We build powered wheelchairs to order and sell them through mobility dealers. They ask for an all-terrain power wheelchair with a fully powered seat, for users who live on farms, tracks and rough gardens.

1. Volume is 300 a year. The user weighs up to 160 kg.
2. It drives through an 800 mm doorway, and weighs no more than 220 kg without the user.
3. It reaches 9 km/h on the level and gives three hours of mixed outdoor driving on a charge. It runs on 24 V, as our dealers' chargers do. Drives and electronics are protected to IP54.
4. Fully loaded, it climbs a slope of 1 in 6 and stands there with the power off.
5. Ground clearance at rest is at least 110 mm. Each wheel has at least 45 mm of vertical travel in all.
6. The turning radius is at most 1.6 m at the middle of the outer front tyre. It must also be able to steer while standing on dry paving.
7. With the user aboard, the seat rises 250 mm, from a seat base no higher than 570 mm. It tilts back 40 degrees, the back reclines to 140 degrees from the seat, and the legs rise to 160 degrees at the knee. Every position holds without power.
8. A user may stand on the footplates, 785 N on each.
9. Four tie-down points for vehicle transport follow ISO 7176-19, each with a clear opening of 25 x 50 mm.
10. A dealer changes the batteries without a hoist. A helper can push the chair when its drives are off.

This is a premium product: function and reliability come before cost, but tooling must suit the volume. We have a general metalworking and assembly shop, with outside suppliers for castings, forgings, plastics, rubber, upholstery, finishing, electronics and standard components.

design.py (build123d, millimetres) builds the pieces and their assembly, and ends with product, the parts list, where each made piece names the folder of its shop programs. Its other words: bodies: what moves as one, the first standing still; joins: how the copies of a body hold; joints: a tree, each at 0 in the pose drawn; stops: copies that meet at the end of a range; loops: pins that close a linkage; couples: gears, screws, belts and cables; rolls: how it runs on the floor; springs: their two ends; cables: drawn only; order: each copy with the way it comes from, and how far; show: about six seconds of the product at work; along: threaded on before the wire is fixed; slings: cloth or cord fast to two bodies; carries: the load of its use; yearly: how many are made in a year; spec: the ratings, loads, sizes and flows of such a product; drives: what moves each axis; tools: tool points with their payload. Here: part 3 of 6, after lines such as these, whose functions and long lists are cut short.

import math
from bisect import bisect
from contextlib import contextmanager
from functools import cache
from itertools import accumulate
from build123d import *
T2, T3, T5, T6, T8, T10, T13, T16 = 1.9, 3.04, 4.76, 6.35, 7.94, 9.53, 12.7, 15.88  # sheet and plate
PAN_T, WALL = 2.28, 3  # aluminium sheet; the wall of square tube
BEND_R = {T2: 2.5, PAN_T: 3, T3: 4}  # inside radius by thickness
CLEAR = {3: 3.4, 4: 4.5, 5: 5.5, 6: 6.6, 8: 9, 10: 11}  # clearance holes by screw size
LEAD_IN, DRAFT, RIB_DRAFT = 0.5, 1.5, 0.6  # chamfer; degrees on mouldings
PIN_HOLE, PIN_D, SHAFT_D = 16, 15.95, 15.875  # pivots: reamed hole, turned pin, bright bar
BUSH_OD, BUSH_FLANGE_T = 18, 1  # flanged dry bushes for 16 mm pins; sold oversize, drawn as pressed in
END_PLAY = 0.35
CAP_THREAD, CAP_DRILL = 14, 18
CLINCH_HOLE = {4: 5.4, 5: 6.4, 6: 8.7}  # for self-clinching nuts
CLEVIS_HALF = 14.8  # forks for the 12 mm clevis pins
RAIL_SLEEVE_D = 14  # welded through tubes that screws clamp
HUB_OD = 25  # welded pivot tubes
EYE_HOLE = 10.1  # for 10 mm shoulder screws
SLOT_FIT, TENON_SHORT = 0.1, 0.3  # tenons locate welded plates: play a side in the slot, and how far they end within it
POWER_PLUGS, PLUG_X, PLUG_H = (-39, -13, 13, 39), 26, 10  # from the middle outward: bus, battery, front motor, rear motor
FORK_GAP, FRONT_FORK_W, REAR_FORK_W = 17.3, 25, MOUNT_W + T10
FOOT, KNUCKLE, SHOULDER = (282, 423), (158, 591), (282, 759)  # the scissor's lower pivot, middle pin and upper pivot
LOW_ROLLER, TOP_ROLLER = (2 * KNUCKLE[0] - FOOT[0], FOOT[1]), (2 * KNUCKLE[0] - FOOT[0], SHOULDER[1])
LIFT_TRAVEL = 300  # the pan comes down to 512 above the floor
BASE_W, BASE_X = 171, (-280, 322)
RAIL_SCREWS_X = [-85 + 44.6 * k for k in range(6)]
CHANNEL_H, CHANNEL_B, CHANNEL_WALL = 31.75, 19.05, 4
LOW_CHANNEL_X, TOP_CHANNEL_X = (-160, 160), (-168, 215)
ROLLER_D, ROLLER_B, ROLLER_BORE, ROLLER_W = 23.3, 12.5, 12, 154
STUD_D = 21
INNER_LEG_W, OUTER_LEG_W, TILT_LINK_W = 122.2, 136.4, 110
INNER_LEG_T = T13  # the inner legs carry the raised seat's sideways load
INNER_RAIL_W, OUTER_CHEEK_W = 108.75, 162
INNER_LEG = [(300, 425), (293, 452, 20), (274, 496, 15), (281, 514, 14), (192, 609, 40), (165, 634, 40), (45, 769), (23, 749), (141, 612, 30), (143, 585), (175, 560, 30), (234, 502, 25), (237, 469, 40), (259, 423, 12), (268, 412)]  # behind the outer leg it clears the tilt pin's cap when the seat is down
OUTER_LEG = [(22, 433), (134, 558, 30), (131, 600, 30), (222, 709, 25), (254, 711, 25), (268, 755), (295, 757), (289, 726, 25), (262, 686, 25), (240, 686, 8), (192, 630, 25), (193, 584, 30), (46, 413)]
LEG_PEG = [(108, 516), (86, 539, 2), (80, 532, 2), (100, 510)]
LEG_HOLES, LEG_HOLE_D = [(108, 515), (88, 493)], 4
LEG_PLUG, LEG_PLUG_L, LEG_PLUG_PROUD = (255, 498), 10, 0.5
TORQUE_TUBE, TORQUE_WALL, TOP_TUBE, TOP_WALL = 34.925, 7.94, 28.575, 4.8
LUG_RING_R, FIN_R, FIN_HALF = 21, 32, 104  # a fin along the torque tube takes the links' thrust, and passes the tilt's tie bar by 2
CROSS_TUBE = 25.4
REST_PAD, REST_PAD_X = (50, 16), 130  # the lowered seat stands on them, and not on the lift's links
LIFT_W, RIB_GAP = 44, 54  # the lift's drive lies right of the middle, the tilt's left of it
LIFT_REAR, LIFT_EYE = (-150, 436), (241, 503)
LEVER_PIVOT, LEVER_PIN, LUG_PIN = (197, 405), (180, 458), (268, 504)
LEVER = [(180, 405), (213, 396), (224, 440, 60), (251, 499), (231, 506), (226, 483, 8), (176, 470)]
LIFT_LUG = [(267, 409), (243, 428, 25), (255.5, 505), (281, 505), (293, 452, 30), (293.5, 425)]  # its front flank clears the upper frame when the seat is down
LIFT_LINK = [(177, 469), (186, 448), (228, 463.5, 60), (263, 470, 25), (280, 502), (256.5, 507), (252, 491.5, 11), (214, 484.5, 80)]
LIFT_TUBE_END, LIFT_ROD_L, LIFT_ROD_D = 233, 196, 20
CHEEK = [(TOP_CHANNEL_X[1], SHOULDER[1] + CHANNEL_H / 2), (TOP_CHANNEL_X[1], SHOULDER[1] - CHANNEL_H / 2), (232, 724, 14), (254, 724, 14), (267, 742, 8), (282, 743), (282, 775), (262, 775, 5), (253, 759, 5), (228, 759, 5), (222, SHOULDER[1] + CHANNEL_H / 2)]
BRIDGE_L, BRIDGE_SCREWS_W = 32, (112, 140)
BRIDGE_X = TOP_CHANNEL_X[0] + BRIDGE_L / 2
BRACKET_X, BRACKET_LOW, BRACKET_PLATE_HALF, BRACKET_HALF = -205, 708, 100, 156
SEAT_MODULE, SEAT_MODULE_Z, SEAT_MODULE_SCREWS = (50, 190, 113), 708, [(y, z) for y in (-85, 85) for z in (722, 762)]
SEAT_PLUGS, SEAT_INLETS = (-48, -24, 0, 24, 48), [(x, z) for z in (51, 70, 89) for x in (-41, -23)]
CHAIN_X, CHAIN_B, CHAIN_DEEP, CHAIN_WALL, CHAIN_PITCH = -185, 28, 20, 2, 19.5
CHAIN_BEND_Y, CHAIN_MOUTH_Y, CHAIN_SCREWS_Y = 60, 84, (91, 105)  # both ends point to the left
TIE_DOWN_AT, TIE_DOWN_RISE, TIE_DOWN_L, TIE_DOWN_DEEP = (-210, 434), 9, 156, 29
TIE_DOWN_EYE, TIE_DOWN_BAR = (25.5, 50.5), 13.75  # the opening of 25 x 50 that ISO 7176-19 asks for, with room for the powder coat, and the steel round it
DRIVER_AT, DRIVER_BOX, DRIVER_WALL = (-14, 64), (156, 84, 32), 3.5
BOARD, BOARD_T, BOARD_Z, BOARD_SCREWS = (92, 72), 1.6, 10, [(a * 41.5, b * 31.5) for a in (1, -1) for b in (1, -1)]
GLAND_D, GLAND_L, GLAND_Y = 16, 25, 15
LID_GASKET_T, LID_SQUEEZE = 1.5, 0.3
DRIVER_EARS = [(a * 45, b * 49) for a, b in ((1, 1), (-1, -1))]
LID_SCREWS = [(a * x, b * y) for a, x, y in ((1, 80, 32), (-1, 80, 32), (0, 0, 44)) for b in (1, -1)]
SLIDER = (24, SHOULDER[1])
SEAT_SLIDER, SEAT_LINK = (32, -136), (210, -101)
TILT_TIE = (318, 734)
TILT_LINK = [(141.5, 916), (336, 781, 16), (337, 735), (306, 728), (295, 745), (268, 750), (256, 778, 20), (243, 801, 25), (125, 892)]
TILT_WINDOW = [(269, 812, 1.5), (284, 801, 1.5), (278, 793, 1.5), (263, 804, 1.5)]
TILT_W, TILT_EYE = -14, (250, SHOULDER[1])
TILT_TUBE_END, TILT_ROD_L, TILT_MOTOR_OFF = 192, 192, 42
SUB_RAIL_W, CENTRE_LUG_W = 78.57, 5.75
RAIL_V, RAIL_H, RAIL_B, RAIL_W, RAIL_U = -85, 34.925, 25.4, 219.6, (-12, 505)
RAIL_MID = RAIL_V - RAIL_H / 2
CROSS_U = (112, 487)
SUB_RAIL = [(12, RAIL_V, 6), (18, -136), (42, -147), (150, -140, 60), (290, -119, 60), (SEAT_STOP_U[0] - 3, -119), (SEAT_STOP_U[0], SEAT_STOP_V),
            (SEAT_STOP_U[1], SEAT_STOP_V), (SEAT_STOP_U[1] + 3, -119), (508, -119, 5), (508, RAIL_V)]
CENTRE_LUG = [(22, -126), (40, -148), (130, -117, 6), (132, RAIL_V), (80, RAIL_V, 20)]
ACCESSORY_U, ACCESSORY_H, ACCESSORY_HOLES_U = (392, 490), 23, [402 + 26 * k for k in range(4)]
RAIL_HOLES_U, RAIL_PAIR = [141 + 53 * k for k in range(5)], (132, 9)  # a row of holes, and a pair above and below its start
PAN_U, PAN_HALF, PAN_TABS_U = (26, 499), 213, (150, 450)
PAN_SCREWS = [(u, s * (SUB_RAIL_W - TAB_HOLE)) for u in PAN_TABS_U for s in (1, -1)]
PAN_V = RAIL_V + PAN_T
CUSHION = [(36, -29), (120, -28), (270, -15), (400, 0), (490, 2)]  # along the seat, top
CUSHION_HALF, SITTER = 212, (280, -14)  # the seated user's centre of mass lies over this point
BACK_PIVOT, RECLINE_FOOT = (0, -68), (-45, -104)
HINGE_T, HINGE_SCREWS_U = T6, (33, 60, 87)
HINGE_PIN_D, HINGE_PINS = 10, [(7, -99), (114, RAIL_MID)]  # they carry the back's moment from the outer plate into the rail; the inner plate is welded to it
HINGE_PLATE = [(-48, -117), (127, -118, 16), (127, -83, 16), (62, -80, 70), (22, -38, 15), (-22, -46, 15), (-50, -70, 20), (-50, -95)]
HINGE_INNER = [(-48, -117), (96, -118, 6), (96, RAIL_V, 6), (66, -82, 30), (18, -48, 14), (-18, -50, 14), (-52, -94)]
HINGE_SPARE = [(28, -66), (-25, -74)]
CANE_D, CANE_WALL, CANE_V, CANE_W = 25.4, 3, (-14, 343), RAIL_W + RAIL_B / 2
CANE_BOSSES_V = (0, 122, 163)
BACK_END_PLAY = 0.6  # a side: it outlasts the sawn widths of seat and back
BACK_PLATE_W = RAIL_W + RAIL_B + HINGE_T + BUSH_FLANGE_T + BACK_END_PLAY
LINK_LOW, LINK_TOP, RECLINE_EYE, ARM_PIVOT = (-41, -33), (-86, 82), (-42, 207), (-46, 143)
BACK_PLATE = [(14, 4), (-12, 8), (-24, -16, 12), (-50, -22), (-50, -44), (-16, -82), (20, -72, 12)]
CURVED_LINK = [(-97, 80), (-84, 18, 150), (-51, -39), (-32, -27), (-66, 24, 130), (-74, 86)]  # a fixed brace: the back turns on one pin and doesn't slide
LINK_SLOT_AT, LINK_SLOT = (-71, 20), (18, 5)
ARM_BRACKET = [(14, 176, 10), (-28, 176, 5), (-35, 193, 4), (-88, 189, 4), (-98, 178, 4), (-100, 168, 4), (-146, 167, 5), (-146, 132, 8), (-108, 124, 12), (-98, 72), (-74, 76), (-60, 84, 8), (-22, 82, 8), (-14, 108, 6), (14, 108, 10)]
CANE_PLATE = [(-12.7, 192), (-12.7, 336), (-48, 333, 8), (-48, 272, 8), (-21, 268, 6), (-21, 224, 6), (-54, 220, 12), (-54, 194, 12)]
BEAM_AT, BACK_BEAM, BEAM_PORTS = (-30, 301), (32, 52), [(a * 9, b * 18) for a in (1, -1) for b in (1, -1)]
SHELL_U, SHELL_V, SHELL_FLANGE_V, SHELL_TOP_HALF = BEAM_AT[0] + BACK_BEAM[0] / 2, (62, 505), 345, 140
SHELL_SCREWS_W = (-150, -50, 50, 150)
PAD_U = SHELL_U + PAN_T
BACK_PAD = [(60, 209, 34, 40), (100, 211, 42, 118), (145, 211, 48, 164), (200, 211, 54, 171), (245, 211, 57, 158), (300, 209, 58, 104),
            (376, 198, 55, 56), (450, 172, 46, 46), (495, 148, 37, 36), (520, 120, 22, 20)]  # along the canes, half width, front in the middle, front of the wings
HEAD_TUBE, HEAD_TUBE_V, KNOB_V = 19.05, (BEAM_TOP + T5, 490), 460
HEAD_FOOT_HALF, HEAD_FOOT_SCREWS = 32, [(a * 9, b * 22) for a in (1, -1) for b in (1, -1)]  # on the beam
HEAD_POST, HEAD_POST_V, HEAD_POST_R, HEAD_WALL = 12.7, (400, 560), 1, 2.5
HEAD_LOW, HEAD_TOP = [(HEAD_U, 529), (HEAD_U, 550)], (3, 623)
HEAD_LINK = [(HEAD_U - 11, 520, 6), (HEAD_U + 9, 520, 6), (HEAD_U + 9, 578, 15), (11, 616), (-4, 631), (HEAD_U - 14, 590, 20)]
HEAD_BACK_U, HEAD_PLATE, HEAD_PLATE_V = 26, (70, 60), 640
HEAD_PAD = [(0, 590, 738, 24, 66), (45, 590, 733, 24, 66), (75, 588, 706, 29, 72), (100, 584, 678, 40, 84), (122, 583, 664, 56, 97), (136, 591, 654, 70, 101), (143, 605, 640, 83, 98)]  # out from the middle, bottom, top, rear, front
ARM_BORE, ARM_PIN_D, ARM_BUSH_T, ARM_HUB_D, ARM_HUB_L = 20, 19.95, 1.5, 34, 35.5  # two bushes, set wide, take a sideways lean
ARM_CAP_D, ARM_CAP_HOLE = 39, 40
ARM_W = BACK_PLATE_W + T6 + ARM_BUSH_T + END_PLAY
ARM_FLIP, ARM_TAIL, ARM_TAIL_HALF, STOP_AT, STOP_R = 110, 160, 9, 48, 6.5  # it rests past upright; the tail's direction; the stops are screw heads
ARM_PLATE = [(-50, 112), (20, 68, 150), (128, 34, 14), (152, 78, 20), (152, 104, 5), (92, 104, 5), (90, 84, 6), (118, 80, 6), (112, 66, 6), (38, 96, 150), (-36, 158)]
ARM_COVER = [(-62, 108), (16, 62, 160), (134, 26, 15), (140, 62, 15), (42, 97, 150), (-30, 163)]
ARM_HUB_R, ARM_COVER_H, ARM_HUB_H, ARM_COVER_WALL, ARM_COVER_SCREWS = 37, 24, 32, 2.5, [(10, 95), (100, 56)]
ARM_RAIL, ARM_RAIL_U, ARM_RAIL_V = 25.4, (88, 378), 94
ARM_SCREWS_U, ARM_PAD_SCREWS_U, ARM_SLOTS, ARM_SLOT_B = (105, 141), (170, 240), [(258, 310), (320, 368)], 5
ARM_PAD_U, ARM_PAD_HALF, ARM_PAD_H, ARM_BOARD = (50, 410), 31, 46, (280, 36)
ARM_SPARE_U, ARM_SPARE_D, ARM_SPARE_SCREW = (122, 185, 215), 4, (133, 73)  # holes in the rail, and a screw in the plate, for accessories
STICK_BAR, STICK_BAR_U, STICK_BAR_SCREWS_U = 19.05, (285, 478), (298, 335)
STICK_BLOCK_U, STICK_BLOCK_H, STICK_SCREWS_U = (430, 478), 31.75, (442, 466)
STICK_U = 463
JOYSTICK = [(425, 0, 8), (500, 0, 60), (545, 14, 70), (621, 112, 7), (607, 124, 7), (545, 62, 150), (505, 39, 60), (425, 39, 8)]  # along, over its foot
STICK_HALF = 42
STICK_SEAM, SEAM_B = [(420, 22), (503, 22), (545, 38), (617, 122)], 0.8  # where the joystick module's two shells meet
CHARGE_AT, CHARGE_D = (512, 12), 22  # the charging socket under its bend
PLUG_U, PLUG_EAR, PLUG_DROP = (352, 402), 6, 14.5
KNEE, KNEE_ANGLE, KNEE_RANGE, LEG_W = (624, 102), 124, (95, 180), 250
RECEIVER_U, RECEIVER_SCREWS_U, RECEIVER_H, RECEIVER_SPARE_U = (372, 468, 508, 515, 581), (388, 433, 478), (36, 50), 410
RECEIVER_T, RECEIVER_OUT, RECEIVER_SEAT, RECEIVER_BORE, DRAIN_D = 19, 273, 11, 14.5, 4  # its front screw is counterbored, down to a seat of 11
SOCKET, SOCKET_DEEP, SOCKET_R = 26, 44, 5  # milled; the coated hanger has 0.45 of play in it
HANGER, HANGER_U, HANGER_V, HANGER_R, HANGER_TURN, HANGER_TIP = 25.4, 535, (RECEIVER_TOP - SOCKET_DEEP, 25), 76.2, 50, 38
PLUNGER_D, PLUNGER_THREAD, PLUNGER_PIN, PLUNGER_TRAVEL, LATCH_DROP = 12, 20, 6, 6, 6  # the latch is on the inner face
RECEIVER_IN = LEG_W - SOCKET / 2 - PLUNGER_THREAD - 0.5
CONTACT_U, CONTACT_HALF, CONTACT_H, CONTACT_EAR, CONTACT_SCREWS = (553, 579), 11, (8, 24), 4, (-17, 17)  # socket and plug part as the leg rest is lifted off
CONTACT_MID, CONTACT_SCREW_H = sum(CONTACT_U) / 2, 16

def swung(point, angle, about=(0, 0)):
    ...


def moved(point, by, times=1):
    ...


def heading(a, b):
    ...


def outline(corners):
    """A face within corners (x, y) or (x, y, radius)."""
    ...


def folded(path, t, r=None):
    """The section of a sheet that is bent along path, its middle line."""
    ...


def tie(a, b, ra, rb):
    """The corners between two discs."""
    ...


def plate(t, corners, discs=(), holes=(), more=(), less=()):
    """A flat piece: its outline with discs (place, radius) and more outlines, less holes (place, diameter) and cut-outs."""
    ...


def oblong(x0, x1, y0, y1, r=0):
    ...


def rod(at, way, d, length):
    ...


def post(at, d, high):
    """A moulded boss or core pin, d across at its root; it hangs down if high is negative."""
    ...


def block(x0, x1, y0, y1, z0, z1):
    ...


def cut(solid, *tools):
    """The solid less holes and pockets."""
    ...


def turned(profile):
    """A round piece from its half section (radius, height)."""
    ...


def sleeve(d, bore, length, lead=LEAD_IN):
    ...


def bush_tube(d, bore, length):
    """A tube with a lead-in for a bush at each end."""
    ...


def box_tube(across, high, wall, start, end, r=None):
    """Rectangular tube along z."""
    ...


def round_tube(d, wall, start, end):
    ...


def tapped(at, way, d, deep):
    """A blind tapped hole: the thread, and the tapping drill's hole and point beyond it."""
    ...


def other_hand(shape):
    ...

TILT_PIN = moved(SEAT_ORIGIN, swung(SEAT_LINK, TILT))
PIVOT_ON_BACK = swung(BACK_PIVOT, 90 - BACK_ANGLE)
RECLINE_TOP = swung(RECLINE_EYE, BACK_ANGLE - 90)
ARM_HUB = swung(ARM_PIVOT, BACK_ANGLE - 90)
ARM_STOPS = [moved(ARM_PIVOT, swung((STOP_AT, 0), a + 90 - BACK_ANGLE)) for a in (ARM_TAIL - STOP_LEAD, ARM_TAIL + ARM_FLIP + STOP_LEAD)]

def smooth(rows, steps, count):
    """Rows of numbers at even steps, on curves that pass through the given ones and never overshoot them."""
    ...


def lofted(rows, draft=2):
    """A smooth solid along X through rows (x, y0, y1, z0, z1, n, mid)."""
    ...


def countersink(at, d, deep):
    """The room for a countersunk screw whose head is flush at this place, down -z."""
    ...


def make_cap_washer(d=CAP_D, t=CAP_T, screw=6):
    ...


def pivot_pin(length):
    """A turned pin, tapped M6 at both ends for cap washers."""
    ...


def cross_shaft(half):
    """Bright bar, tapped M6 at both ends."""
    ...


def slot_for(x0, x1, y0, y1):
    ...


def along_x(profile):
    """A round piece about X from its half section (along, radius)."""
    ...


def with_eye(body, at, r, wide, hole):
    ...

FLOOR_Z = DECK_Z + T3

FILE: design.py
def channel(length, holes=()):
    """Along z; its back is y = 0 and it opens to +y."""
    h, t = CHANNEL_H / 2, CHANNEL_WALL
    with BuildPart() as part:
        with BuildSketch(Plane.XY.offset(-length / 2)):
            add(outline([(-h, 0), (h, 0), (h, CHANNEL_B), (h - t, CHANNEL_B), (h - t, t), (t - h, t), (t - h, CHANNEL_B), (-h, CHANNEL_B)]))
        extrude(amount=length)
        for z in holes:
            add(rod((0, 0, z), (0, 1, 0), 5, t), mode=Mode.SUBTRACT)
    return part.part


def make_lower_track():
    return channel(LOW_CHANNEL_X[1] - LOW_CHANNEL_X[0], RAIL_SCREWS_X)


def make_upper_track():
    return channel(TOP_CHANNEL_X[1] - TOP_CHANNEL_X[0])


def make_rest_pad():
    long, wide = REST_PAD
    return plate(T5, oblong(-long / 2, long / 2, -wide / 2, wide / 2, 3))


EYE_FRONT = TIE_DOWN_BAR + TIE_DOWN_EYE[0] - TIE_DOWN_L


def make_tie_down_web():
    return plate(T8, [(0, -T10), (EYE_FRONT, -T10), (EYE_FRONT, -20, 5), (-88, -TIE_DOWN_DEEP, 30), (0, -TIE_DOWN_DEEP, 5)])


def make_tie_down_plate():
    """Along the bracket, and out from the middle. Its eye lies in line with the web, so that the strap doesn't twist the rail."""
    face, eye = BASE_W + T3, TIE_DOWN_EYE[1] / 2
    mid = face + T8 / 2
    inner, outer = mid - eye - TIE_DOWN_BAR, mid + eye + TIE_DOWN_BAR
    corners = [(0, face), (0, face + 12, 3), (-50, face + 12, 40), (-102, outer, 20), (-TIE_DOWN_L, outer, 16), (-TIE_DOWN_L, inner, 16), (-102, inner, 20), (-73, face - 5, 4), (-73, face)]
    return plate(T10, corners, less=[oblong(EYE_FRONT - TIE_DOWN_EYE[0], EYE_FRONT, mid - eye, mid + eye, 6)])


def make_inner_leg():
    return plate(INNER_LEG_T, INNER_LEG, discs=[(FOOT, 21), (KNUCKLE, 26), (TOP_ROLLER, 15.5)], holes=[(FOOT, BUSH_OD), (KNUCKLE, PIN_HOLE), (TOP_ROLLER, ROLLER_BORE), (LEG_PLUG, 10)])


def outer_leg_plate(*more):
    holes = [(SHOULDER, BUSH_OD), (KNUCKLE, BUSH_OD), (LOW_ROLLER, ROLLER_BORE), *((at, LEG_HOLE_D) for at in LEG_HOLES)]
    return plate(T10, OUTER_LEG, discs=[(SHOULDER, 17), (KNUCKLE, 27), (LOW_ROLLER, 16)], more=more, holes=holes)


def make_right_outer_leg():
    return outer_leg_plate(LEG_PEG)


def make_left_outer_leg():
    return outer_leg_plate()


def make_torque_tube():
    return round_tube(TORQUE_TUBE, TORQUE_WALL, -INNER_LEG_W, INNER_LEG_W)


def make_torque_fin():
    """Ahead of the tube's axis, and out to the right; it is notched for the lug's ring."""
    r = TORQUE_TUBE / 2
    corners = [(r, -FIN_HALF), (r + 5, -FIN_HALF, 3), (FIN_R, -30, 200), (FIN_R, LIFT_W + 25, 40), (r + 5, FIN_HALF, 3), (r, FIN_HALF)]
    return plate(T10, corners, less=[slot_for(0, LUG_RING_R, LIFT_W - T13 / 2, LIFT_W + T13 / 2)])

def make_lift_lug():
    return plate(T13, LIFT_LUG, discs=[(FOOT, LUG_RING_R), (LUG_PIN, 13)], holes=[(FOOT, TORQUE_TUBE + 0.2), (LUG_PIN, 14)])


def roller_stud(t, shoulder):
    """Welded into a plate t thick, whose outer face is z = 0."""
    r, end = ROLLER_BORE / 2, shoulder + ROLLER_B
    return turned([(0, -t), (r - 0.55, -t), (r - 0.05, LEAD_IN - t), (r - 0.05, 0), (STUD_D / 2, 0), (STUD_D / 2, shoulder), (r - 0.03, shoulder), (r - 0.03, end - LEAD_IN), (r - 0.53, end), (0, end)])


TILT_ROLLER_W = INNER_RAIL_W - (BASE_W - ROLLER_W)


def make_lower_roller_stud():
    return roller_stud(T10, ROLLER_W - OUTER_LEG_W - T10)


def make_upper_roller_stud():
    return roller_stud(INNER_LEG_T, ROLLER_W - INNER_LEG_W - INNER_LEG_T)


def make_tilt_roller_stud():
    return roller_stud(T10, TILT_ROLLER_W - SUB_RAIL_W - T10)


def make_roller():
    return bush_tube(ROLLER_D, ROLLER_BORE, ROLLER_B)


KNUCKLE_PIN_L = OUTER_LEG_W + T10 - INNER_LEG_W + END_PLAY
RIB_PIN_L = RIB_GAP + 2 * T6 + 0.1
FOOT_HALF, SHOULDER_HALF, TILT_HALF = OUTER_LEG_W + T8, OUTER_CHEEK_W + T6, TILT_LINK_W + T10


def make_scissor_pin():
    return pivot_pin(KNUCKLE_PIN_L)


def make_rib_pin():
    return pivot_pin(RIB_PIN_L)


def make_foot_shaft():
    return cross_shaft(FOOT_HALF)


def make_shoulder_shaft():
    return cross_shaft(SHOULDER_HALF)


TILT_PIN_L = TILT_HALF - SUB_RAIL_W + END_PLAY


def make_tilt_pin():
    return pivot_pin(TILT_PIN_L)


SHOULDER_SPACER_L = 15.5


def make_shoulder_spacer():
    return sleeve(20, PIN_HOLE, SHOULDER_SPACER_L)


def make_lift_lever():
    return plate(T13, LEVER, discs=[(LEVER_PIVOT, 19), (LEVER_PIN, 13), (LIFT_EYE, 11)], holes=[(LEVER_PIVOT, HUB_OD), (LEVER_PIN, 14), (LIFT_EYE, 12)])


LEVER_HUB_L = RIB_GAP - 2 * (BUSH_FLANGE_T + END_PLAY)


def make_lever_hub():
    return bush_tube(HUB_OD - 0.1, BUSH_OD, LEVER_HUB_L)


def make_lift_link():
    return plate(T13, LIFT_LINK, discs=[(LEVER_PIN, 12), (LUG_PIN, 12)], holes=[(LEVER_PIN, 12), (LUG_PIN, 12)])


def make_link_bush():
    return round_tube(14, 0.98, 0, 12)


LIFT_L = math.dist(LIFT_REAR, LIFT_EYE)


def make_lift_actuator():
    """Gear head, tube and the motor under it; X runs from the rear pin to the rod."""
    half = RIB_GAP / 2 - 0.3
    with BuildPart() as part:
        with BuildSketch():
            add(outline([(-13, 12, 11), (-13, -14, 11), (16, -22, 6), (20, -58, 12), (66, -60, 6), (74, 8), (24, 14)]))
            with Locations((47, 3)):
                Circle(28)
        extrude(amount=half, both=True)
        add(along_x([(55, 0), (55, 18), (108, 18), (108, 14.5), (LIFT_TUBE_END, 14.5), (LIFT_TUBE_END, 0)]))
        add(rod((60, -38, 0), (1, 0, 0), 42, 105))
        add([rod((60, 0, 0), (1, 0, 0), LIFT_ROD_D + 0.1, LIFT_TUBE_END), rod((0, 0, -half), (0, 0, 1), PIN_HOLE + 0.05, 2 * half)], mode=Mode.SUBTRACT)
    return part.part


def make_lift_rod():
    with BuildPart() as part:
        add(rod((LIFT_L - LIFT_ROD_L, 0, 0), (1, 0, 0), LIFT_ROD_D, LIFT_ROD_L - 20))
        extrude(outline([(LIFT_L - 23, -10), (LIFT_L + 10.5, -10, 9.9), (LIFT_L + 10.5, 10, 9.9), (LIFT_L - 23, 10)]), CLEVIS_HALF, both=True)
        add([block(LIFT_L - 19, LIFT_L + 12, -12, 12, -T13 / 2 - 0.2, T13 / 2 + 0.2), rod((LIFT_L, 0, -CLEVIS_HALF), (0, 0, 1), 12.1, 2 * CLEVIS_HALF)], mode=Mode.SUBTRACT)
    return part.part


def make_upper_cheek():
    return plate(T6, CHEEK, discs=[(SHOULDER, 17)], holes=[(SHOULDER, PIN_HOLE)])


def make_upper_cross_tube():
    return round_tube(TOP_TUBE, TOP_WALL, T6 - INNER_RAIL_W, INNER_RAIL_W - T6)


def rod_lug(t, hole):
    return plate(t, tie(SHOULDER, TILT_EYE, 17.5, 12), discs=[(SHOULDER, 17.5), (TILT_EYE, 12)], holes=[(SHOULDER, TOP_TUBE + 0.2), (TILT_EYE, hole)])


def make_tapped_rod_lug():
    return rod_lug(T10, 8)


def make_plain_rod_lug():
    return rod_lug(T13, EYE_HOLE)


BRIDGE_Z = SHOULDER[1] + CHANNEL_H / 2
BRACKET_Z = BRIDGE_Z + T8


def make_track_bridge():
    """Along the track, and out from the middle."""
    return plate(T8, oblong(-BRIDGE_L / 2, BRIDGE_L / 2, INNER_RAIL_W - CHANNEL_B + 3, BASE_W - 3, 4), holes=[((0, w + 4), 6) for w in BRIDGE_SCREWS_W])


TRACK_TIE_SCREWS = [(BRIDGE_X, s * (w + 4)) for w in BRIDGE_SCREWS_W for s in (1, -1)]


def make_track_tie():
    """It keeps the two pairs of tracks from twisting"""
    return plate(T10, oblong(BRIDGE_X - 14, BRIDGE_X + 14, -BRACKET_HALF, BRACKET_HALF, 5), holes=[(at, CLEAR[6]) for at in TRACK_TIE_SCREWS])


def make_module_bracket():
    x, front, half = BRACKET_X + T3 / 2, BRIDGE_X + 14, BRACKET_PLATE_HALF
    with BuildPart() as part:
        extrude(Plane.XZ * folded([(x, BRACKET_LOW), (x, BRACKET_Z + T3 / 2), (front, BRACKET_Z + T3 / 2)], T3), half, both=True)
        extrude(Plane.YZ * outline([(-half, BRACKET_LOW, 8), (half, BRACKET_LOW, 8), (half, 800), (-half, 800)]), 300, both=True, mode=Mode.INTERSECT)
        extrude(Plane.XY.offset(BRACKET_Z) * outline(oblong(CHAIN_X - 10, front, -BRACKET_HALF, BRACKET_HALF, 6)), T3, dir=(0, 0, 1))
        add([rod((*at, BRACKET_Z), (0, 0, 1), CLEAR[6], T3) for at in TRACK_TIE_SCREWS], mode=Mode.SUBTRACT)
        add([rod((CHAIN_X, y, BRACKET_Z), (0, 0, 1), CLINCH_HOLE[5], T3) for y in CHAIN_SCREWS_Y], mode=Mode.SUBTRACT)
        add([rod((BRACKET_X, y, z), (1, 0, 0), CLINCH_HOLE[5], T3) for y, z in SEAT_MODULE_SCREWS], mode=Mode.SUBTRACT)
    return part.part


def make_seat_module():
    """Its flange lies on x = 0; the plugs for the seat look ahead, over the bracket, and those for the chain's cables to the left."""
    deep, wide, high = SEAT_MODULE
    with BuildPart() as part:
        add(block(-deep, -12, 27 - wide / 2, wide / 2 - 27, 0, high))
        fillet(part.edges().filter_by(Axis.X), 6)
        add([block(-14, 0, s * 52 - 20, s * 52 + 20, 2, high - 44) for s in (1, -1)] + [block(-5, 0, s * 76 - 16, s * 76 + 16, 2, high - 44) for s in (1, -1)])
        add([block(-12, -2, y - 7, y + 7, high - 24, high - 4) for y in SEAT_PLUGS])  # keyed plugs
        add([block(x, x + 2, s * (wide / 2 - 27) - 1.5, s * (wide / 2 - 27) + 1.5, 8, high - 8) for x in (-40, -32, -24) for s in (1, -1)], mode=Mode.SUBTRACT)
        add([block(x - 7, x + 7, 0, wide / 2 - 27 + PLUG_H, z - 7, z + 7) for x, z in SEAT_INLETS])
        add([rod((0, y, z - SEAT_MODULE_Z), (-1, 0, 0), CLEAR[5], 5) for y, z in SEAT_MODULE_SCREWS], mode=Mode.SUBTRACT)
    return part.part


CHAIN_LOW, CHAIN_HIGH = FLOOR_Z + CHAIN_DEEP / 2, BRACKET_Z - CHAIN_DEEP / 2
CHAIN_R = (CHAIN_HIGH - CHAIN_LOW - LIFT_TRAVEL) / 2
CHAIN_Y = CHAIN_BEND_Y - CHAIN_R


def make_cable_chain():
    """It bends one way only: a C across the chair, which rolls out into a flat U as the seat comes down."""
    path = [(CHAIN_MOUTH_Y, CHAIN_LOW), (CHAIN_Y, CHAIN_LOW), (CHAIN_Y, CHAIN_HIGH), (CHAIN_MOUTH_Y, CHAIN_HIGH)]
    room, deep = CHAIN_B - 6, CHAIN_DEEP - 2 * CHAIN_WALL
    with BuildLine(Plane.YZ, mode=Mode.PRIVATE) as middle:
        FilletPolyline(*path, radius=CHAIN_R)
    run = middle.wire()
    with BuildPart() as part:
        extrude(Plane.YZ * folded(path, CHAIN_DEEP, CHAIN_R - CHAIN_DEEP / 2), CHAIN_B / 2, both=True)
        extrude(Plane.YZ * folded(path, deep, CHAIN_R - deep / 2), room / 2, both=True, mode=Mode.SUBTRACT)
        links = int((run.length - 2 * (CHAIN_MOUTH_Y - CHAIN_BEND_Y)) / CHAIN_PITCH)
        for along in (0.5 + (k - (links - 1) / 2) * CHAIN_PITCH / run.length for k in range(links)):
            with Locations(Plane(run @ along, x_dir=(1, 0, 0), z_dir=run % along)):
                Box(room, CHAIN_DEEP + 4, 12, mode=Mode.SUBTRACT)
        for z in (FLOOR_Z, BRACKET_Z - CHAIN_WALL):
            add(block(-9, 9, CHAIN_MOUTH_Y, CHAIN_SCREWS_Y[1] + 7, z, z + CHAIN_WALL))
            add([rod((0, y, z), (0, 0, 1), CLEAR[5], CHAIN_WALL) for y in CHAIN_SCREWS_Y], mode=Mode.SUBTRACT)
    return part.part


# ---------------------------------------------------------------- steering driver
GLAND_Z = 19
GLAND_SEATS = [Plane((a * (DRIVER_BOX[0] / 2 - GLAND_Z * math.tan(math.radians(RIB_DRAFT))), y, GLAND_Z), x_dir=(0, 1, 0), z_dir=(a, 0, math.tan(math.radians(RIB_DRAFT))))
               for a, y in ((1, GLAND_Y), (1, -GLAND_Y), (-1, GLAND_Y))]


def driver_box_moulding():
    long, wide, high = DRIVER_BOX
    t = DRIVER_WALL
    with BuildPart() as part:
        extrude(outline(oblong(-long / 2, long / 2, -wide / 2, wide / 2, 5)), high, taper=RIB_DRAFT)
        add([post((*at, 0), 8, high) for at in LID_SCREWS])
        extrude(Plane.XY.offset(high) * outline(oblong(t - long / 2, long / 2 - t, t - wide / 2, wide / 2 - t, 2)), high - t, dir=(0, 0, -1), taper=RIB_DRAFT, mode=Mode.SUBTRACT)
        add([post((*at, t), 6, BOARD_Z - t) for at in BOARD_SCREWS])
        for x, y in DRIVER_EARS:
            extrude(outline(oblong(x - 7, x + 7, y - 9, y + 9, 2)), t, taper=RIB_DRAFT)
        add([post((*at, BOARD_Z), 2.4, -8.5) for at in BOARD_SCREWS] + [post((*at, high), 2.4, -10) for at in LID_SCREWS], mode=Mode.SUBTRACT)
        add([post((*at, 0), 4.4, high - 12) for at in LID_SCREWS] + [rod((*at, 0), (0, 0, 1), CLEAR[4], t) for at in DRIVER_EARS], mode=Mode.SUBTRACT)
    return part.part


def make_driver_box():
    return cut(driver_box_moulding(), *(rod(seat.origin, -seat.z_dir, GLAND_D, DRIVER_WALL + 1) for seat in GLAND_SEATS))


def make_driver_lid():
    long, wide, _ = DRIVER_BOX
    return plate(T3, oblong(-long / 2, long / 2, -wide / 2, wide / 2, 5), discs=[(at, 4.5) for at in LID_SCREWS], holes=[(at, 3.3) for at in LID_SCREWS])


def make_driver_gasket():
    long, wide, _ = DRIVER_BOX
    a, b = long / 2 - DRIVER_WALL, wide / 2 - DRIVER_WALL
    return plate(LID_GASKET_T, oblong(-long / 2, long / 2, -wide / 2, wide / 2, 5), discs=[(at, 4.5) for at in LID_SCREWS], holes=[(at, 3.3) for at in LID_SCREWS], less=[oblong(-a, a, -b, b, 2)])


def make_steering_board():
    return plate(BOARD_T, oblong(-BOARD[0] / 2, BOARD[0] / 2, -BOARD[1] / 2, BOARD[1] / 2, 2), holes=[(at, 3.2) for at in BOARD_SCREWS])


# ================================================================ tilt
def make_tilt_link():
    return plate(T10, TILT_LINK, discs=[(SHOULDER, 17), (TILT_PIN, 15), (TILT_TIE, 14)], holes=[(SHOULDER, BUSH_OD), (TILT_PIN, BUSH_OD), (TILT_TIE, CLEAR[6])], less=[TILT_WINDOW])


def make_tilt_tie_bar():
    return cross_shaft(TILT_LINK_W)


TILT_L = math.dist(SLIDER, TILT_EYE)
TILT_HEAD_Z = (0.25 - SUB_RAIL_W - TILT_W, CENTRE_LUG_W - 0.25 - TILT_W)


def make_tilt_actuator():
    """Its gear head rides on the seat's axle; the motor lies beside the tube."""
    with BuildPart() as part:
        extrude(Plane.XY.offset(TILT_HEAD_Z[0]) * outline([(-34, 16, 8), (-34, -28, 10), (-8, -37, 8), (24, -32, 6), (24, 22, 6), (-10, 22, 10)]), TILT_HEAD_Z[1] - TILT_HEAD_Z[0])
        add([rod((20, 0, 0), (1, 0, 0), 30, TILT_TUBE_END - 20), rod((20, 2, -TILT_MOTOR_OFF), (1, 0, 0), 40, 85)])
        add([rod((14, 0, 0), (1, 0, 0), 17.1, TILT_TUBE_END), rod((0, 0, -100), (0, 0, 1), PIN_HOLE + 0.05, 200)], mode=Mode.SUBTRACT)
    return part.part


def make_tilt_rod():
    return with_eye(rod((TILT_L - TILT_ROD_L, 0, 0), (1, 0, 0), 17, TILT_ROD_L - 6), TILT_L, 11, FORK_GAP - 0.2, EYE_HOLE)


TILT_AXLE_L = SUB_RAIL_W + T10 + CENTRE_LUG_W + T6


def make_tilt_axle():
    r, shoulder = ROLLER_BORE / 2 - 0.03, TILT_ROLLER_W - SUB_RAIL_W - T10
    end = shoulder + ROLLER_B
    body = turned([(0, -TILT_AXLE_L), (PIN_D / 2 - LEAD_IN, -TILT_AXLE_L), (PIN_D / 2, LEAD_IN - TILT_AXLE_L), (PIN_D / 2, 0), (STUD_D / 2, 0), (STUD_D / 2, shoulder), (r, shoulder), (r, end - LEAD_IN), (r - LEAD_IN, end), (0, end)])
    return cut(body, tapped((0, 0, -TILT_AXLE_L), (0, 0, 1), 6, CAP_THREAD))


# ================================================================ seat
def tube_notch(u):
    return oblong(u - CROSS_TUBE / 2 - 0.1, u + CROSS_TUBE / 2 + 0.1, RAIL_V - CROSS_TUBE, RAIL_V + 5)


def sub_rail(hole):
    return plate(T10, SUB_RAIL, discs=[(SEAT_SLIDER, 15)], holes=[(SEAT_SLIDER, hole), (SEAT_LINK, PIN_HOLE)], less=[tube_notch(u) for u in CROSS_U])


def make_right_seat_bearer():
    return sub_rail(ROLLER_BORE)


def make_left_seat_bearer():
    return sub_rail(PIN_HOLE)


def make_axle_lug():
    return plate(T6, CENTRE_LUG, discs=[(SEAT_SLIDER, 15)], holes=[(SEAT_SLIDER, PIN_HOLE)], less=[tube_notch(CROSS_U[0])])


def make_tilt_boss():
    return bush_tube(HUB_OD, PIN_HOLE, TILT_LINK_W - BUSH_FLANGE_T - END_PLAY - SUB_RAIL_W - T10)


def make_seat_cross_tube():
    return box_tube(CROSS_TUBE, CROSS_TUBE, WALL, -RAIL_W, RAIL_W)


def make_seat_rail():
    """Along z, x up."""
    holes = [*((u, 0, RAIL_SLEEVE_D) for u in HINGE_SCREWS_U + RECEIVER_SCREWS_U), *((u, v - RAIL_MID, HINGE_PIN_D) for u, v in HINGE_PINS),
             *((u, 0, 5) for u in RAIL_HOLES_U), *((RAIL_PAIR[0], k * RAIL_PAIR[1], 5) for k in (1, -1))]
    return cut(box_tube(RAIL_H, RAIL_B, WALL, *RAIL_U), *(rod((up, -RAIL_B, u), (0, 1, 0), d, 2 * RAIL_B) for u, up, d in holes))


def make_rail_sleeve():
    return sleeve(RAIL_SLEEVE_D - 0.1, CLEAR[8], RAIL_B, 0.3)


def make_tapped_sleeve():
    return sleeve(RAIL_SLEEVE_D - 0.1, 8, RAIL_B, 0.3)


def make_accessory_plate():
    top = RAIL_V - RAIL_H
    low = top - ACCESSORY_H
    return plate(T5, [(ACCESSORY_U[0], top), (ACCESSORY_U[0], low, 6), (ACCESSORY_U[1], low, 6), (ACCESSORY_U[1], top)], holes=[((u, low + 10), CLEAR[6]) for u in ACCESSORY_HOLES_U])


def make_seat_pan():
    return plate(PAN_T, oblong(*PAN_U, -PAN_HALF, PAN_HALF, 12), holes=[(at, CLEAR[5]) for at in PAN_SCREWS])


def make_seat_cushion():
    """On z = 0, along x."""
    rows = [(u, top - PAN_V) for u, top in CUSHION]
    with BuildPart() as part:
        with BuildSketch(Plane.XZ):
            with BuildLine():
                top = Spline(*[(u + (1.5 if k == 0 else -1.5 if k == len(rows) - 1 else 0), high) for k, (u, high) in enumerate(rows)])
                Polyline(top @ 1, (rows[-1][0], 0), (rows[0][0], 0), top @ 0)
            make_face()
        extrude(amount=CUSHION_HALF, both=True)
        extrude(Plane.YZ * outline([(-CUSHION_HALF, 0), (CUSHION_HALF, 0), (CUSHION_HALF - 3, 110), (3 - CUSHION_HALF, 110)]), 600, mode=Mode.INTERSECT)
        fillet([e for e in part.edges() if e.center().Z > 1], 13)
    return part.part


HINGE_SCREWS = [(u, RAIL_MID) for u in HINGE_SCREWS_U]


def hinge_plate_flat():
    holes = [(BACK_PIVOT, PIN_HOLE), *((at, CLEAR[8]) for at in (RECLINE_FOOT, *HINGE_SCREWS)), *((at, HINGE_PIN_D) for at in HINGE_PINS), *((at, CLEAR[10]) for at in HINGE_SPARE)]
    return plate(HINGE_T, HINGE_PLATE, discs=[(RECLINE_FOOT, 14)], holes=holes)


def make_right_hinge_plate():
    return cut(hinge_plate_flat(), *(countersink((*at, HINGE_T), 8, HINGE_T) for at in (RECLINE_FOOT, *HINGE_SCREWS)))


def make_left_hinge_plate():
    return other_hand(make_right_hinge_plate())


def make_inner_hinge_plate():
    return plate(T5, HINGE_INNER, discs=[(RECLINE_FOOT, 14)], holes=[(BACK_PIVOT, PIN_HOLE), *((at, CLEAR[8]) for at in (RECLINE_FOOT, *HINGE_SCREWS))])


def make_recline_sleeve():
    """Clamped between the hinge plates; the recline rod's eye turns on it"""
    return sleeve(12, 8.2, RAIL_B, 0.3)


BACK_PIN_L = BACK_PLATE_W + T6 + BACK_END_PLAY - RAIL_W + T5


def make_back_pin():
    return pivot_pin(BACK_PIN_L)


# ================================================================ back
def make_back_plate():
    return plate(T6, BACK_PLATE, discs=[((0, 0), 15), (LINK_LOW, 15), (PIVOT_ON_BACK, 18)], holes=[((0, 0), CLEAR[10]), (LINK_LOW, 8), (PIVOT_ON_BACK, BUSH_OD)])


def make_curved_link():
    with BuildPart() as part:
        add(plate(T5, CURVED_LINK, discs=[(LINK_LOW, 12), (LINK_TOP, 12)], holes=[(LINK_LOW, CLEAR[8]), (LINK_TOP, CLEAR[8])]))
        with BuildSketch():
            with Locations(LINK_SLOT_AT):
                SlotOverall(*LINK_SLOT, rotation=heading(LINK_LOW, LINK_TOP))
        extrude(amount=T5, mode=Mode.SUBTRACT)
    return part.part


def make_arm_bracket():
    return plate(T6, ARM_BRACKET, discs=[(LINK_TOP, 14)], holes=[(ARM_PIVOT, ARM_BORE), *((at, 8) for at in (LINK_TOP, *ARM_STOPS)), *(((0, v), CLEAR[10]) for v in CANE_BOSSES_V[1:])])


def make_cane():
    """Along z; the bosses go through along x."""
    return cut(round_tube(CANE_D, CANE_WALL, *CANE_V), *(rod((-CANE_D, 0, v), (1, 0, 0), 16, 2 * CANE_D) for v in CANE_BOSSES_V))


def make_cane_boss():
    step, end = CANE_D, BACK_PLATE_W - RAIL_W
    return turned([(5, 0), (7.45, 0), (7.95, 0.5), (7.95, step), (10.5, step), (10.5, end), (5, end)])


def make_cane_plate():
    return plate(T6, CANE_PLATE, holes=[(RECLINE_EYE, 12), *((moved(BEAM_AT, at), CLEAR[6]) for at in BEAM_PORTS)])


BEAM_HALF = CANE_W - T6 / 2
BEAM_ROOM = [(-4, 23), (-4, 12.5), (-13, 12.5), (-13, -12.5), (-4, -12.5), (-4, -23), (4, -23), (4, -12.5), (12, -12.5), (12, -5), (7, -5), (7, 5), (12, 5), (12, 12.5), (4, 12.5), (4, 23)]


def make_back_beam():
    """An extrusion with four screw ports."""
    deep, high = BACK_BEAM
    with BuildPart() as part:
        with BuildSketch():
            Rectangle(deep, high)
            add(outline(BEAM_ROOM), mode=Mode.SUBTRACT)
            with Locations(*BEAM_PORTS):
                Circle(2.5, mode=Mode.SUBTRACT)
        extrude(amount=BEAM_HALF, both=True)
        add([rod((*at, s * BEAM_HALF), (0, 0, -s), 6, 18) for at in BEAM_PORTS for s in (1, -1)], mode=Mode.SUBTRACT)
        add([rod((deep / 2, 0, w), (-1, 0, 0), 6, 9) for w in SHELL_SCREWS_W] + [rod((u, high / 2, w), (0, -1, 0), 6, 13.5) for u, w in HEAD_FOOT_SCREWS], mode=Mode.SUBTRACT)
    return part.part


def make_back_shell():
    side, back = RAIL_W - PAN_T / 2, SHELL_U + PAN_T / 2
    flat = RAIL_W - PAN_T - BEND_R[PAN_T] - 4
    with BuildPart() as part:
        extrude(Plane.XZ.offset(-SHELL_V[0]) * folded([(13, -side), (back, -side), (back, side), (13, side)], PAN_T), SHELL_FLANGE_V - SHELL_V[0], dir=(0, 1, 0))
        top = [(SHELL_FLANGE_V, -flat), (400, -flat + 20, 100), (SHELL_V[1], -SHELL_TOP_HALF + 10, 40), (SHELL_V[1], SHELL_TOP_HALF - 10, 40), (400, flat - 20, 100), (SHELL_FLANGE_V, flat)]
        extrude(Plane.YZ.offset(SHELL_U) * outline(top), PAN_T, dir=(1, 0, 0))
        add([rod((SHELL_U, BEAM_AT[1], w), (1, 0, 0), CLEAR[6], PAN_T) for w in SHELL_SCREWS_W], mode=Mode.SUBTRACT)
        add([rod((0, CANE_BOSSES_V[1], s * RAIL_W), (0, 0, -s), CLEAR[10], PAN_T) for s in (1, -1)], mode=Mode.SUBTRACT)
    return part.part


def make_back_pad():
    """On z = 0, along x, with a wing at each side."""
    def across(v, half, middle, wing):
        middle, wing = middle - PAD_U, wing - PAD_U
        rise = wing - middle
        side = [(half, 0), (half - 0.02 * wing - 0.5, 0.45 * wing), (half - 0.03 * wing - 4, 0.85 * wing), (half - 20, wing), (half - 40, middle + 0.74 * rise), (half - 58, middle + 0.26 * rise), (half - 90, middle + 0.03 * rise)]
        points = [Vector(v, y, z) for y, z in [*side, (0, middle), *[(-y, z) for y, z in side[::-1]]]]
        return Wire([Edge.make_spline(points, parameters=list(range(len(points)))), Edge.make_line(points[-1], points[0])])

    rows = smooth(BACK_PAD, [b[0] - a[0] for a, b in zip(BACK_PAD, BACK_PAD[1:])], 20)
    with BuildPart() as part:
        add(Solid.make_loft([across(*row) for row in rows]))
    return part.part


RECLINE_L = math.dist(RECLINE_FOOT, RECLINE_TOP)


def make_recline_actuator():
    """From the fork on the cane down to the rod; the motor stands behind the tube."""
    end = RECLINE_L - 112
    with BuildPart() as part:
        add(along_x([(17, 0), (17, 18), (95, 18), (95, 12), (end, 12), (end, 0)]))
        extrude(outline([(-11, -11, 10), (20, -11), (20, 11), (-11, 11, 10)]), CLEVIS_HALF, both=True)
        extrude(outline(oblong(22, 50, -60, 0, 6)), 16, both=True)
        add(rod((48, -40, 0), (1, 0, 0), 35, 52))
        add([block(-12, 15, -12, 12, -T6 / 2 - 0.2, T6 / 2 + 0.2), rod((0, 0, -CLEVIS_HALF), (0, 0, 1), 12.1, 2 * CLEVIS_HALF), rod((60, 0, 0), (1, 0, 0), 16.1, end)], mode=Mode.SUBTRACT)
    return part.part


def make_recline_rod():
    return with_eye(rod((RECLINE_L - 165, 0, 0), (1, 0, 0), 16, 158), RECLINE_L, 11.5, RAIL_B - 0.4, 12.1)


def make_head_socket():
    """Along z, x forward."""
    h = HEAD_TUBE / 2
    return cut(box_tube(HEAD_TUBE, HEAD_TUBE, HEAD_WALL, *HEAD_TUBE_V, r=HEAD_WALL + 1.5), rod((-h, 0, KNOB_V), (1, 0, 0), CLEAR[6], HEAD_WALL))


def make_head_foot():
    return plate(T5, oblong(-BACK_BEAM[0] / 2 - 2, BACK_BEAM[0] / 2, -HEAD_FOOT_HALF, HEAD_FOOT_HALF, 4), holes=[(at, CLEAR[6]) for at in HEAD_FOOT_SCREWS])


def make_head_post():
    h = HEAD_POST / 2
    bar = Pos(0, 0, HEAD_POST_V[0]) * plate(HEAD_POST_V[1] - HEAD_POST_V[0], oblong(-h, h, -h, h, HEAD_POST_R))
    return cut(bar, *(rod((0, -h, v), (0, 1, 0), CLEAR[6], HEAD_POST) for _, v in HEAD_LOW))


def make_head_link():
    return plate(T5, HEAD_LINK, discs=[(HEAD_TOP, 11)], holes=[*((at, CLEAR[6]) for at in HEAD_LOW), (HEAD_TOP, CLEAR[8])])


def make_head_lug():
    u, v = HEAD_BACK_U - T3, HEAD_TOP[1]
    return plate(T13, [(HEAD_TOP[0], v - 10), (u, v - 8), (u, v + 22), (HEAD_TOP[0] - 3, v + 9.5)], discs=[(HEAD_TOP, 11)], holes=[(HEAD_TOP, CLEAR[8])])


def make_head_plate():
    return plate(T3, oblong(-HEAD_PLATE[0] / 2, HEAD_PLATE[0] / 2, -HEAD_PLATE[1] / 2, HEAD_PLATE[1] / 2, 10))


HEAD_ROWS = [(s * w, low, top, rear, front, (2.6, 4), rear + 0.4 * (front - rear)) for s, rows in ((-1, HEAD_PAD[:0:-1]), (1, HEAD_PAD)) for w, low, top, rear, front in rows]


def head_pocket():
    a, b = HEAD_PLATE[0] / 2 + 1, HEAD_PLATE[1] / 2 + 1
    return extrude(Plane.XY.offset(HEAD_BACK_U) * outline(oblong(-a, a, HEAD_PLATE_V - b, HEAD_PLATE_V + b, 11)), -10)


def make_head_pad():
    """x across, y along the canes, z forward."""
    return cut(lofted(HEAD_ROWS), head_pocket())


def make_star_knob():
    """DIN 6336, 32 across, M6 x 12 stud."""
    with BuildPart() as part:
        with BuildSketch(Plane.XY.offset(10)):
            Circle(16)
            with PolarLocations(18.5, 7):
                Circle(5.5, mode=Mode.SUBTRACT)
        extrude(amount=10)
        add([rod((0, 0, 0), (0, 0, 1), 14, 10), rod((0, 0, 0), (0, 0, -1), 6, 12)])
    return part.part

# ================================================================ armrests and joystick
def make_arm_plate():
    tail = [moved(ARM_HUB, swung(p, ARM_TAIL)) + (r,) for p, r in (((0, -ARM_TAIL_HALF), 0), ((STOP_AT + 6, -ARM_TAIL_HALF), 4), ((STOP_AT + 6, ARM_TAIL_HALF), 4), ((0, ARM_TAIL_HALF), 0))]
    holes = [(ARM_HUB, ARM_HUB_D + 2 * SLOT_FIT), *(((u, ARM_RAIL_V), 8) for u in ARM_SCREWS_U), (ARM_SPARE_SCREW, 5), *((at, 4.6) for at in ARM_COVER_SCREWS)]
    return plate(T10, ARM_PLATE, discs=[(ARM_HUB, 31)], more=[tail], holes=holes)


def make_arm_hub():
    return bush_tube(ARM_HUB_D, ARM_BORE + 2 * ARM_BUSH_T, ARM_HUB_L)


ARM_PIN_L = ARM_W + ARM_HUB_L + ARM_BUSH_T - BACK_PLATE_W + 0.1


def make_arm_pin():
    return cut(sleeve(ARM_PIN_D, 0, ARM_PIN_L), tapped((0, 0, ARM_PIN_L), (0, 0, -1), 6, CAP_THREAD))


def make_arm_cap():
    return make_cap_washer(ARM_CAP_D)


def make_right_arm_cover():
    def solid(inset):
        with BuildPart() as body:
            extrude(Face(outline(ARM_COVER).outer_wire().offset_2d(-inset)) if inset else outline(ARM_COVER), ARM_COVER_H - inset, dir=(0, 0, 1), taper=DRAFT)
            fillet([e for e in body.faces().sort_by(Axis.Z)[-1].edges() if math.dist((e.center().X, e.center().Y), ARM_HUB) > 20], 12 - inset)
            r, h = ARM_HUB_R - inset, ARM_HUB_H - inset
            add(Pos(*ARM_HUB) * turned([(0, 0), (r, 0), (r - h * math.tan(math.radians(DRAFT)), h, 15 - inset), (0, h)]))
        return body.part

    roof = ARM_COVER_H - ARM_COVER_WALL
    with BuildPart() as part:
        add(solid(0))
        add(solid(ARM_COVER_WALL), mode=Mode.SUBTRACT)
        add([post((*at, roof + 0.5), 8, -roof - 0.5) for at in ARM_COVER_SCREWS])
        add([post((*at, 0), 3.5, roof) for at in ARM_COVER_SCREWS], mode=Mode.SUBTRACT)
        add(rod((*ARM_HUB, 0), (0, 0, 1), ARM_CAP_HOLE, ARM_HUB_H), mode=Mode.SUBTRACT)
    return part.part


def make_left_arm_cover():
    return other_hand(make_right_arm_cover())


def make_arm_rail():
    """Along x, y up."""
    h = ARM_RAIL / 2
    with BuildPart() as part:
        add(Rot(0, 90, 0) * box_tube(ARM_RAIL, ARM_RAIL, WALL, *ARM_RAIL_U))
        with BuildSketch():
            for a, b in ARM_SLOTS:
                with Locations(((a + b) / 2, 0)):
                    SlotOverall(b - a, ARM_SLOT_B)
        extrude(amount=h, both=True, mode=Mode.SUBTRACT)
        add([rod((u, 0, -h), (0, 0, 1), RAIL_SLEEVE_D, ARM_RAIL) for u in ARM_SCREWS_U] + [rod((u, -h, 0), (0, 1, 0), CLEAR[5], ARM_RAIL) for u in ARM_PAD_SCREWS_U + STICK_BAR_SCREWS_U], mode=Mode.SUBTRACT)
        add([rod((u, 0, -h), (0, 0, 1), ARM_SPARE_D, ARM_RAIL) for u in ARM_SPARE_U], mode=Mode.SUBTRACT)
    return part.part


ARM_PAD_MID = sum(ARM_PAD_U) / 2


def make_arm_board():
    return plate(T5, oblong(ARM_PAD_MID - ARM_BOARD[0] / 2, ARM_PAD_MID + ARM_BOARD[0] / 2, -ARM_BOARD[1] / 2, ARM_BOARD[1] / 2, 8), holes=[((u, 0), 5) for u in ARM_PAD_SCREWS_U + STICK_BAR_SCREWS_U])


def pillow(corners, high, r, pocket, deep):
    """A foam pad on z = 0 with draft and a round edge, over a pocket for its board."""
    with BuildPart() as part:
        extrude(outline(corners), high, taper=2)
        fillet(part.faces().sort_by(Axis.Z)[-1].edges(), r)
        extrude(outline(pocket), deep, taper=2, mode=Mode.SUBTRACT)
    return part.part


def make_arm_pad():
    a, b = ARM_BOARD[0] / 2 + 0.5, ARM_BOARD[1] / 2 + 0.5
    return pillow(oblong(*ARM_PAD_U, -ARM_PAD_HALF, ARM_PAD_HALF, 27), ARM_PAD_H, 22, oblong(ARM_PAD_MID - a, ARM_PAD_MID + a, -b, b, 8), T5)


def make_joystick_bar():
    """Along z, y up."""
    h = STICK_BAR / 2
    return cut(block(-h, h, -h, h, *STICK_BAR_U), *(rod((0, -STICK_BAR, u), (0, 1, 0), CLEAR[5], 2 * STICK_BAR) for u in STICK_BAR_SCREWS_U + STICK_SCREWS_U))


def make_joystick_block():
    h = ARM_RAIL / 2
    return cut(block(-h, h, 0, STICK_BLOCK_H, *STICK_BLOCK_U), *(rod((0, 0, u), (0, 1, 0), CLEAR[5], STICK_BLOCK_H) for u in STICK_SCREWS_U))


STICK_BALL = (STICK_U, 0, 35)


def make_joystick_module():
    """Along x, z up: hand rest, paddles and raised screen."""
    with BuildPart() as part:
        extrude(Plane.XZ * outline(JOYSTICK), STICK_HALF, both=True)
        fillet([e for e in part.edges() if abs(e.center().Y) > STICK_HALF - 0.1], 6)
        for s in (1, -1):
            extrude(Plane.XZ.offset(s * STICK_HALF) * folded(STICK_SEAM, SEAM_B, 50), SEAM_B, both=True, mode=Mode.SUBTRACT)
        add(rod((CHARGE_AT[0], 0, CHARGE_AT[1]), (1, 0, 0), CHARGE_D, 26))
        add(rod((536, -STICK_HALF - 4, 48), (0, 1, 0), 24, 2 * STICK_HALF + 8))
        add([rod((530, s * (STICK_HALF - 2), 54), (-0.6, 0, 0.8), 5, 14) for s in (1, -1)])  # on/off and speed paddles
        add([rod((u, 0, 0), (0, 0, 1), 5, 12) for u in STICK_SCREWS_U], mode=Mode.SUBTRACT)
        add(Pos(*STICK_BALL) * Solid.make_sphere(9.05), mode=Mode.SUBTRACT)
    return part.part


def make_joystick_lever():
    """The knob and its gaiter, on a ball."""
    folds = [p for k, r in enumerate((20, 19, 16)) for p in ((r - 7, 9 + 7 * k), (r, 12.5 + 7 * k, 1))]
    with BuildPart() as part:
        Sphere(9)
        add(turned([(0, 0), (3.5, 0), (3.5, 9), *folds, (6, 33), (5, 38), (8.5, 52, 20), (7, 65, 5), (0, 65)]))
    return part.part


def make_bus_plug():
    with BuildPart() as part:
        add(block(*PLUG_U, -11, 11, -20, 0))
        fillet(part.edges().filter_by(Axis.X), 4)
        add([rod((PLUG_U[1] + 2 + 4 * k, 0, -PLUG_DROP), (1, 0, 0), 11 - k, 2) for k in range(4)])  # the ribs of its strain relief
        add([rod((PLUG_U[1], 0, -PLUG_DROP), (1, 0, 0), 7, 16), block(STICK_BAR_SCREWS_U[1] - 8, PLUG_U[0], -7, 7, -PLUG_EAR, 0)])
        add(rod((STICK_BAR_SCREWS_U[1], 0, 0), (0, 0, -1), CLEAR[5], PLUG_EAR), mode=Mode.SUBTRACT)
    return part.part


# ================================================================ leg rests
RAIL_OUT = RAIL_W + RAIL_B
RECEIVER_PLAN = [(RECEIVER_U[0], RAIL_OUT, 1), (RECEIVER_U[3], RAIL_OUT, 7), (RECEIVER_U[3], RECEIVER_IN, 3), (RECEIVER_U[4], RECEIVER_IN, 8), (RECEIVER_U[4], RECEIVER_OUT, 8),
                 (RECEIVER_U[2], RECEIVER_OUT, 20), (RECEIVER_U[1], RAIL_OUT + RECEIVER_T, 20), (RECEIVER_U[0], RAIL_OUT + RECEIVER_T, 3)]  # along the seat, out from the middle
RECEIVER_EDGE = [(RECEIVER_U[0], RECEIVER_H[0] / 2), (RECEIVER_U[1], RECEIVER_H[0] / 2), (RECEIVER_U[2], RECEIVER_H[1] / 2), (RECEIVER_U[4], RECEIVER_H[1] / 2)]
DRAIN_V = RECEIVER_H[1] / 2 - SOCKET_DEEP + DRAIN_D / 2 + 0.5


def make_right_leg_receiver():
    """A solid block with a socket for the hanger; y is measured from the rail's middle."""
    top, face = RECEIVER_H[1] / 2, RAIL_OUT + RECEIVER_T
    with BuildPart() as part:
        extrude(Plane.XZ * outline(RECEIVER_PLAN), top, both=True)
        extrude(outline([(u, -v) for u, v in RECEIVER_EDGE] + RECEIVER_EDGE[::-1]), RECEIVER_OUT, mode=Mode.INTERSECT)
        with BuildSketch(Plane.XZ.offset(-top)):
            with Locations((HANGER_U, LEG_W)):
                RectangleRounded(SOCKET, SOCKET, SOCKET_R)
        extrude(amount=SOCKET_DEEP, mode=Mode.SUBTRACT)
        chamfer(part.faces().sort_by(Axis.Y)[-1].inner_wires()[0].edges(), 1)
        add([countersink((u, 0, face), 8, RECEIVER_T) for u in RECEIVER_SCREWS_U[:2]], mode=Mode.SUBTRACT)
        add([rod((RECEIVER_SCREWS_U[2], 0, RAIL_OUT + w), (0, 0, 1), d, 2 * RECEIVER_T) for w, d in ((0, CLEAR[8]), (RECEIVER_SEAT, RECEIVER_BORE))], mode=Mode.SUBTRACT)
        add([rod((RECEIVER_SPARE_U, 0, RAIL_OUT), (0, 0, 1), DRAIN_D, RECEIVER_T), rod((HANGER_U, DRAIN_V, LEG_W), (0, 0, 1), DRAIN_D, RECEIVER_OUT - LEG_W),
             rod((HANGER_U, -LATCH_DROP, RECEIVER_IN), (0, 0, 1), PLUNGER_D, LEG_W - RECEIVER_IN)], mode=Mode.SUBTRACT)
        add([tapped((CONTACT_MID, top, LEG_W + w), (0, -1, 0), 4, 8) for w in CONTACT_SCREWS], mode=Mode.SUBTRACT)
    return part.part


def make_left_leg_receiver():
    return other_hand(make_right_leg_receiver())


def make_leg_socket():
    """On z = 0; its lead leaves at the inner side."""
    with BuildPart() as part:
        add(plate(CONTACT_EAR, oblong(CONTACT_MID - 6, CONTACT_MID + 6, CONTACT_SCREWS[0] - 5, CONTACT_SCREWS[1] + 5, 4), holes=[((CONTACT_MID, w), CLEAR[4]) for w in CONTACT_SCREWS]))
        add(plate(CONTACT_H[0], oblong(*CONTACT_U, -CONTACT_HALF, CONTACT_HALF, 3)))
    return part.part


def make_leg_plug():
    """Over the socket; two lips embrace the hanger."""
    back, half = HANGER_U + HANGER / 2, HANGER / 2
    with BuildPart() as part:
        extrude(Plane.XY.offset(CONTACT_H[0] + 0.3) * outline(oblong(back - 7, CONTACT_U[1], -half - 2.5, half + 2.5, 2)), CONTACT_H[1] - CONTACT_H[0])
        add([block(back - 7, back, -half - 0.1, half + 0.1, 0, 2 * CONTACT_H[1]), rod((back, 0, CONTACT_SCREW_H), (1, 0, 0), CLEAR[4], 40),
             rod((CONTACT_U[1] - 5.5, 0, CONTACT_SCREW_H), (1, 0, 0), 8, 6)], mode=Mode.SUBTRACT)
    return part.part
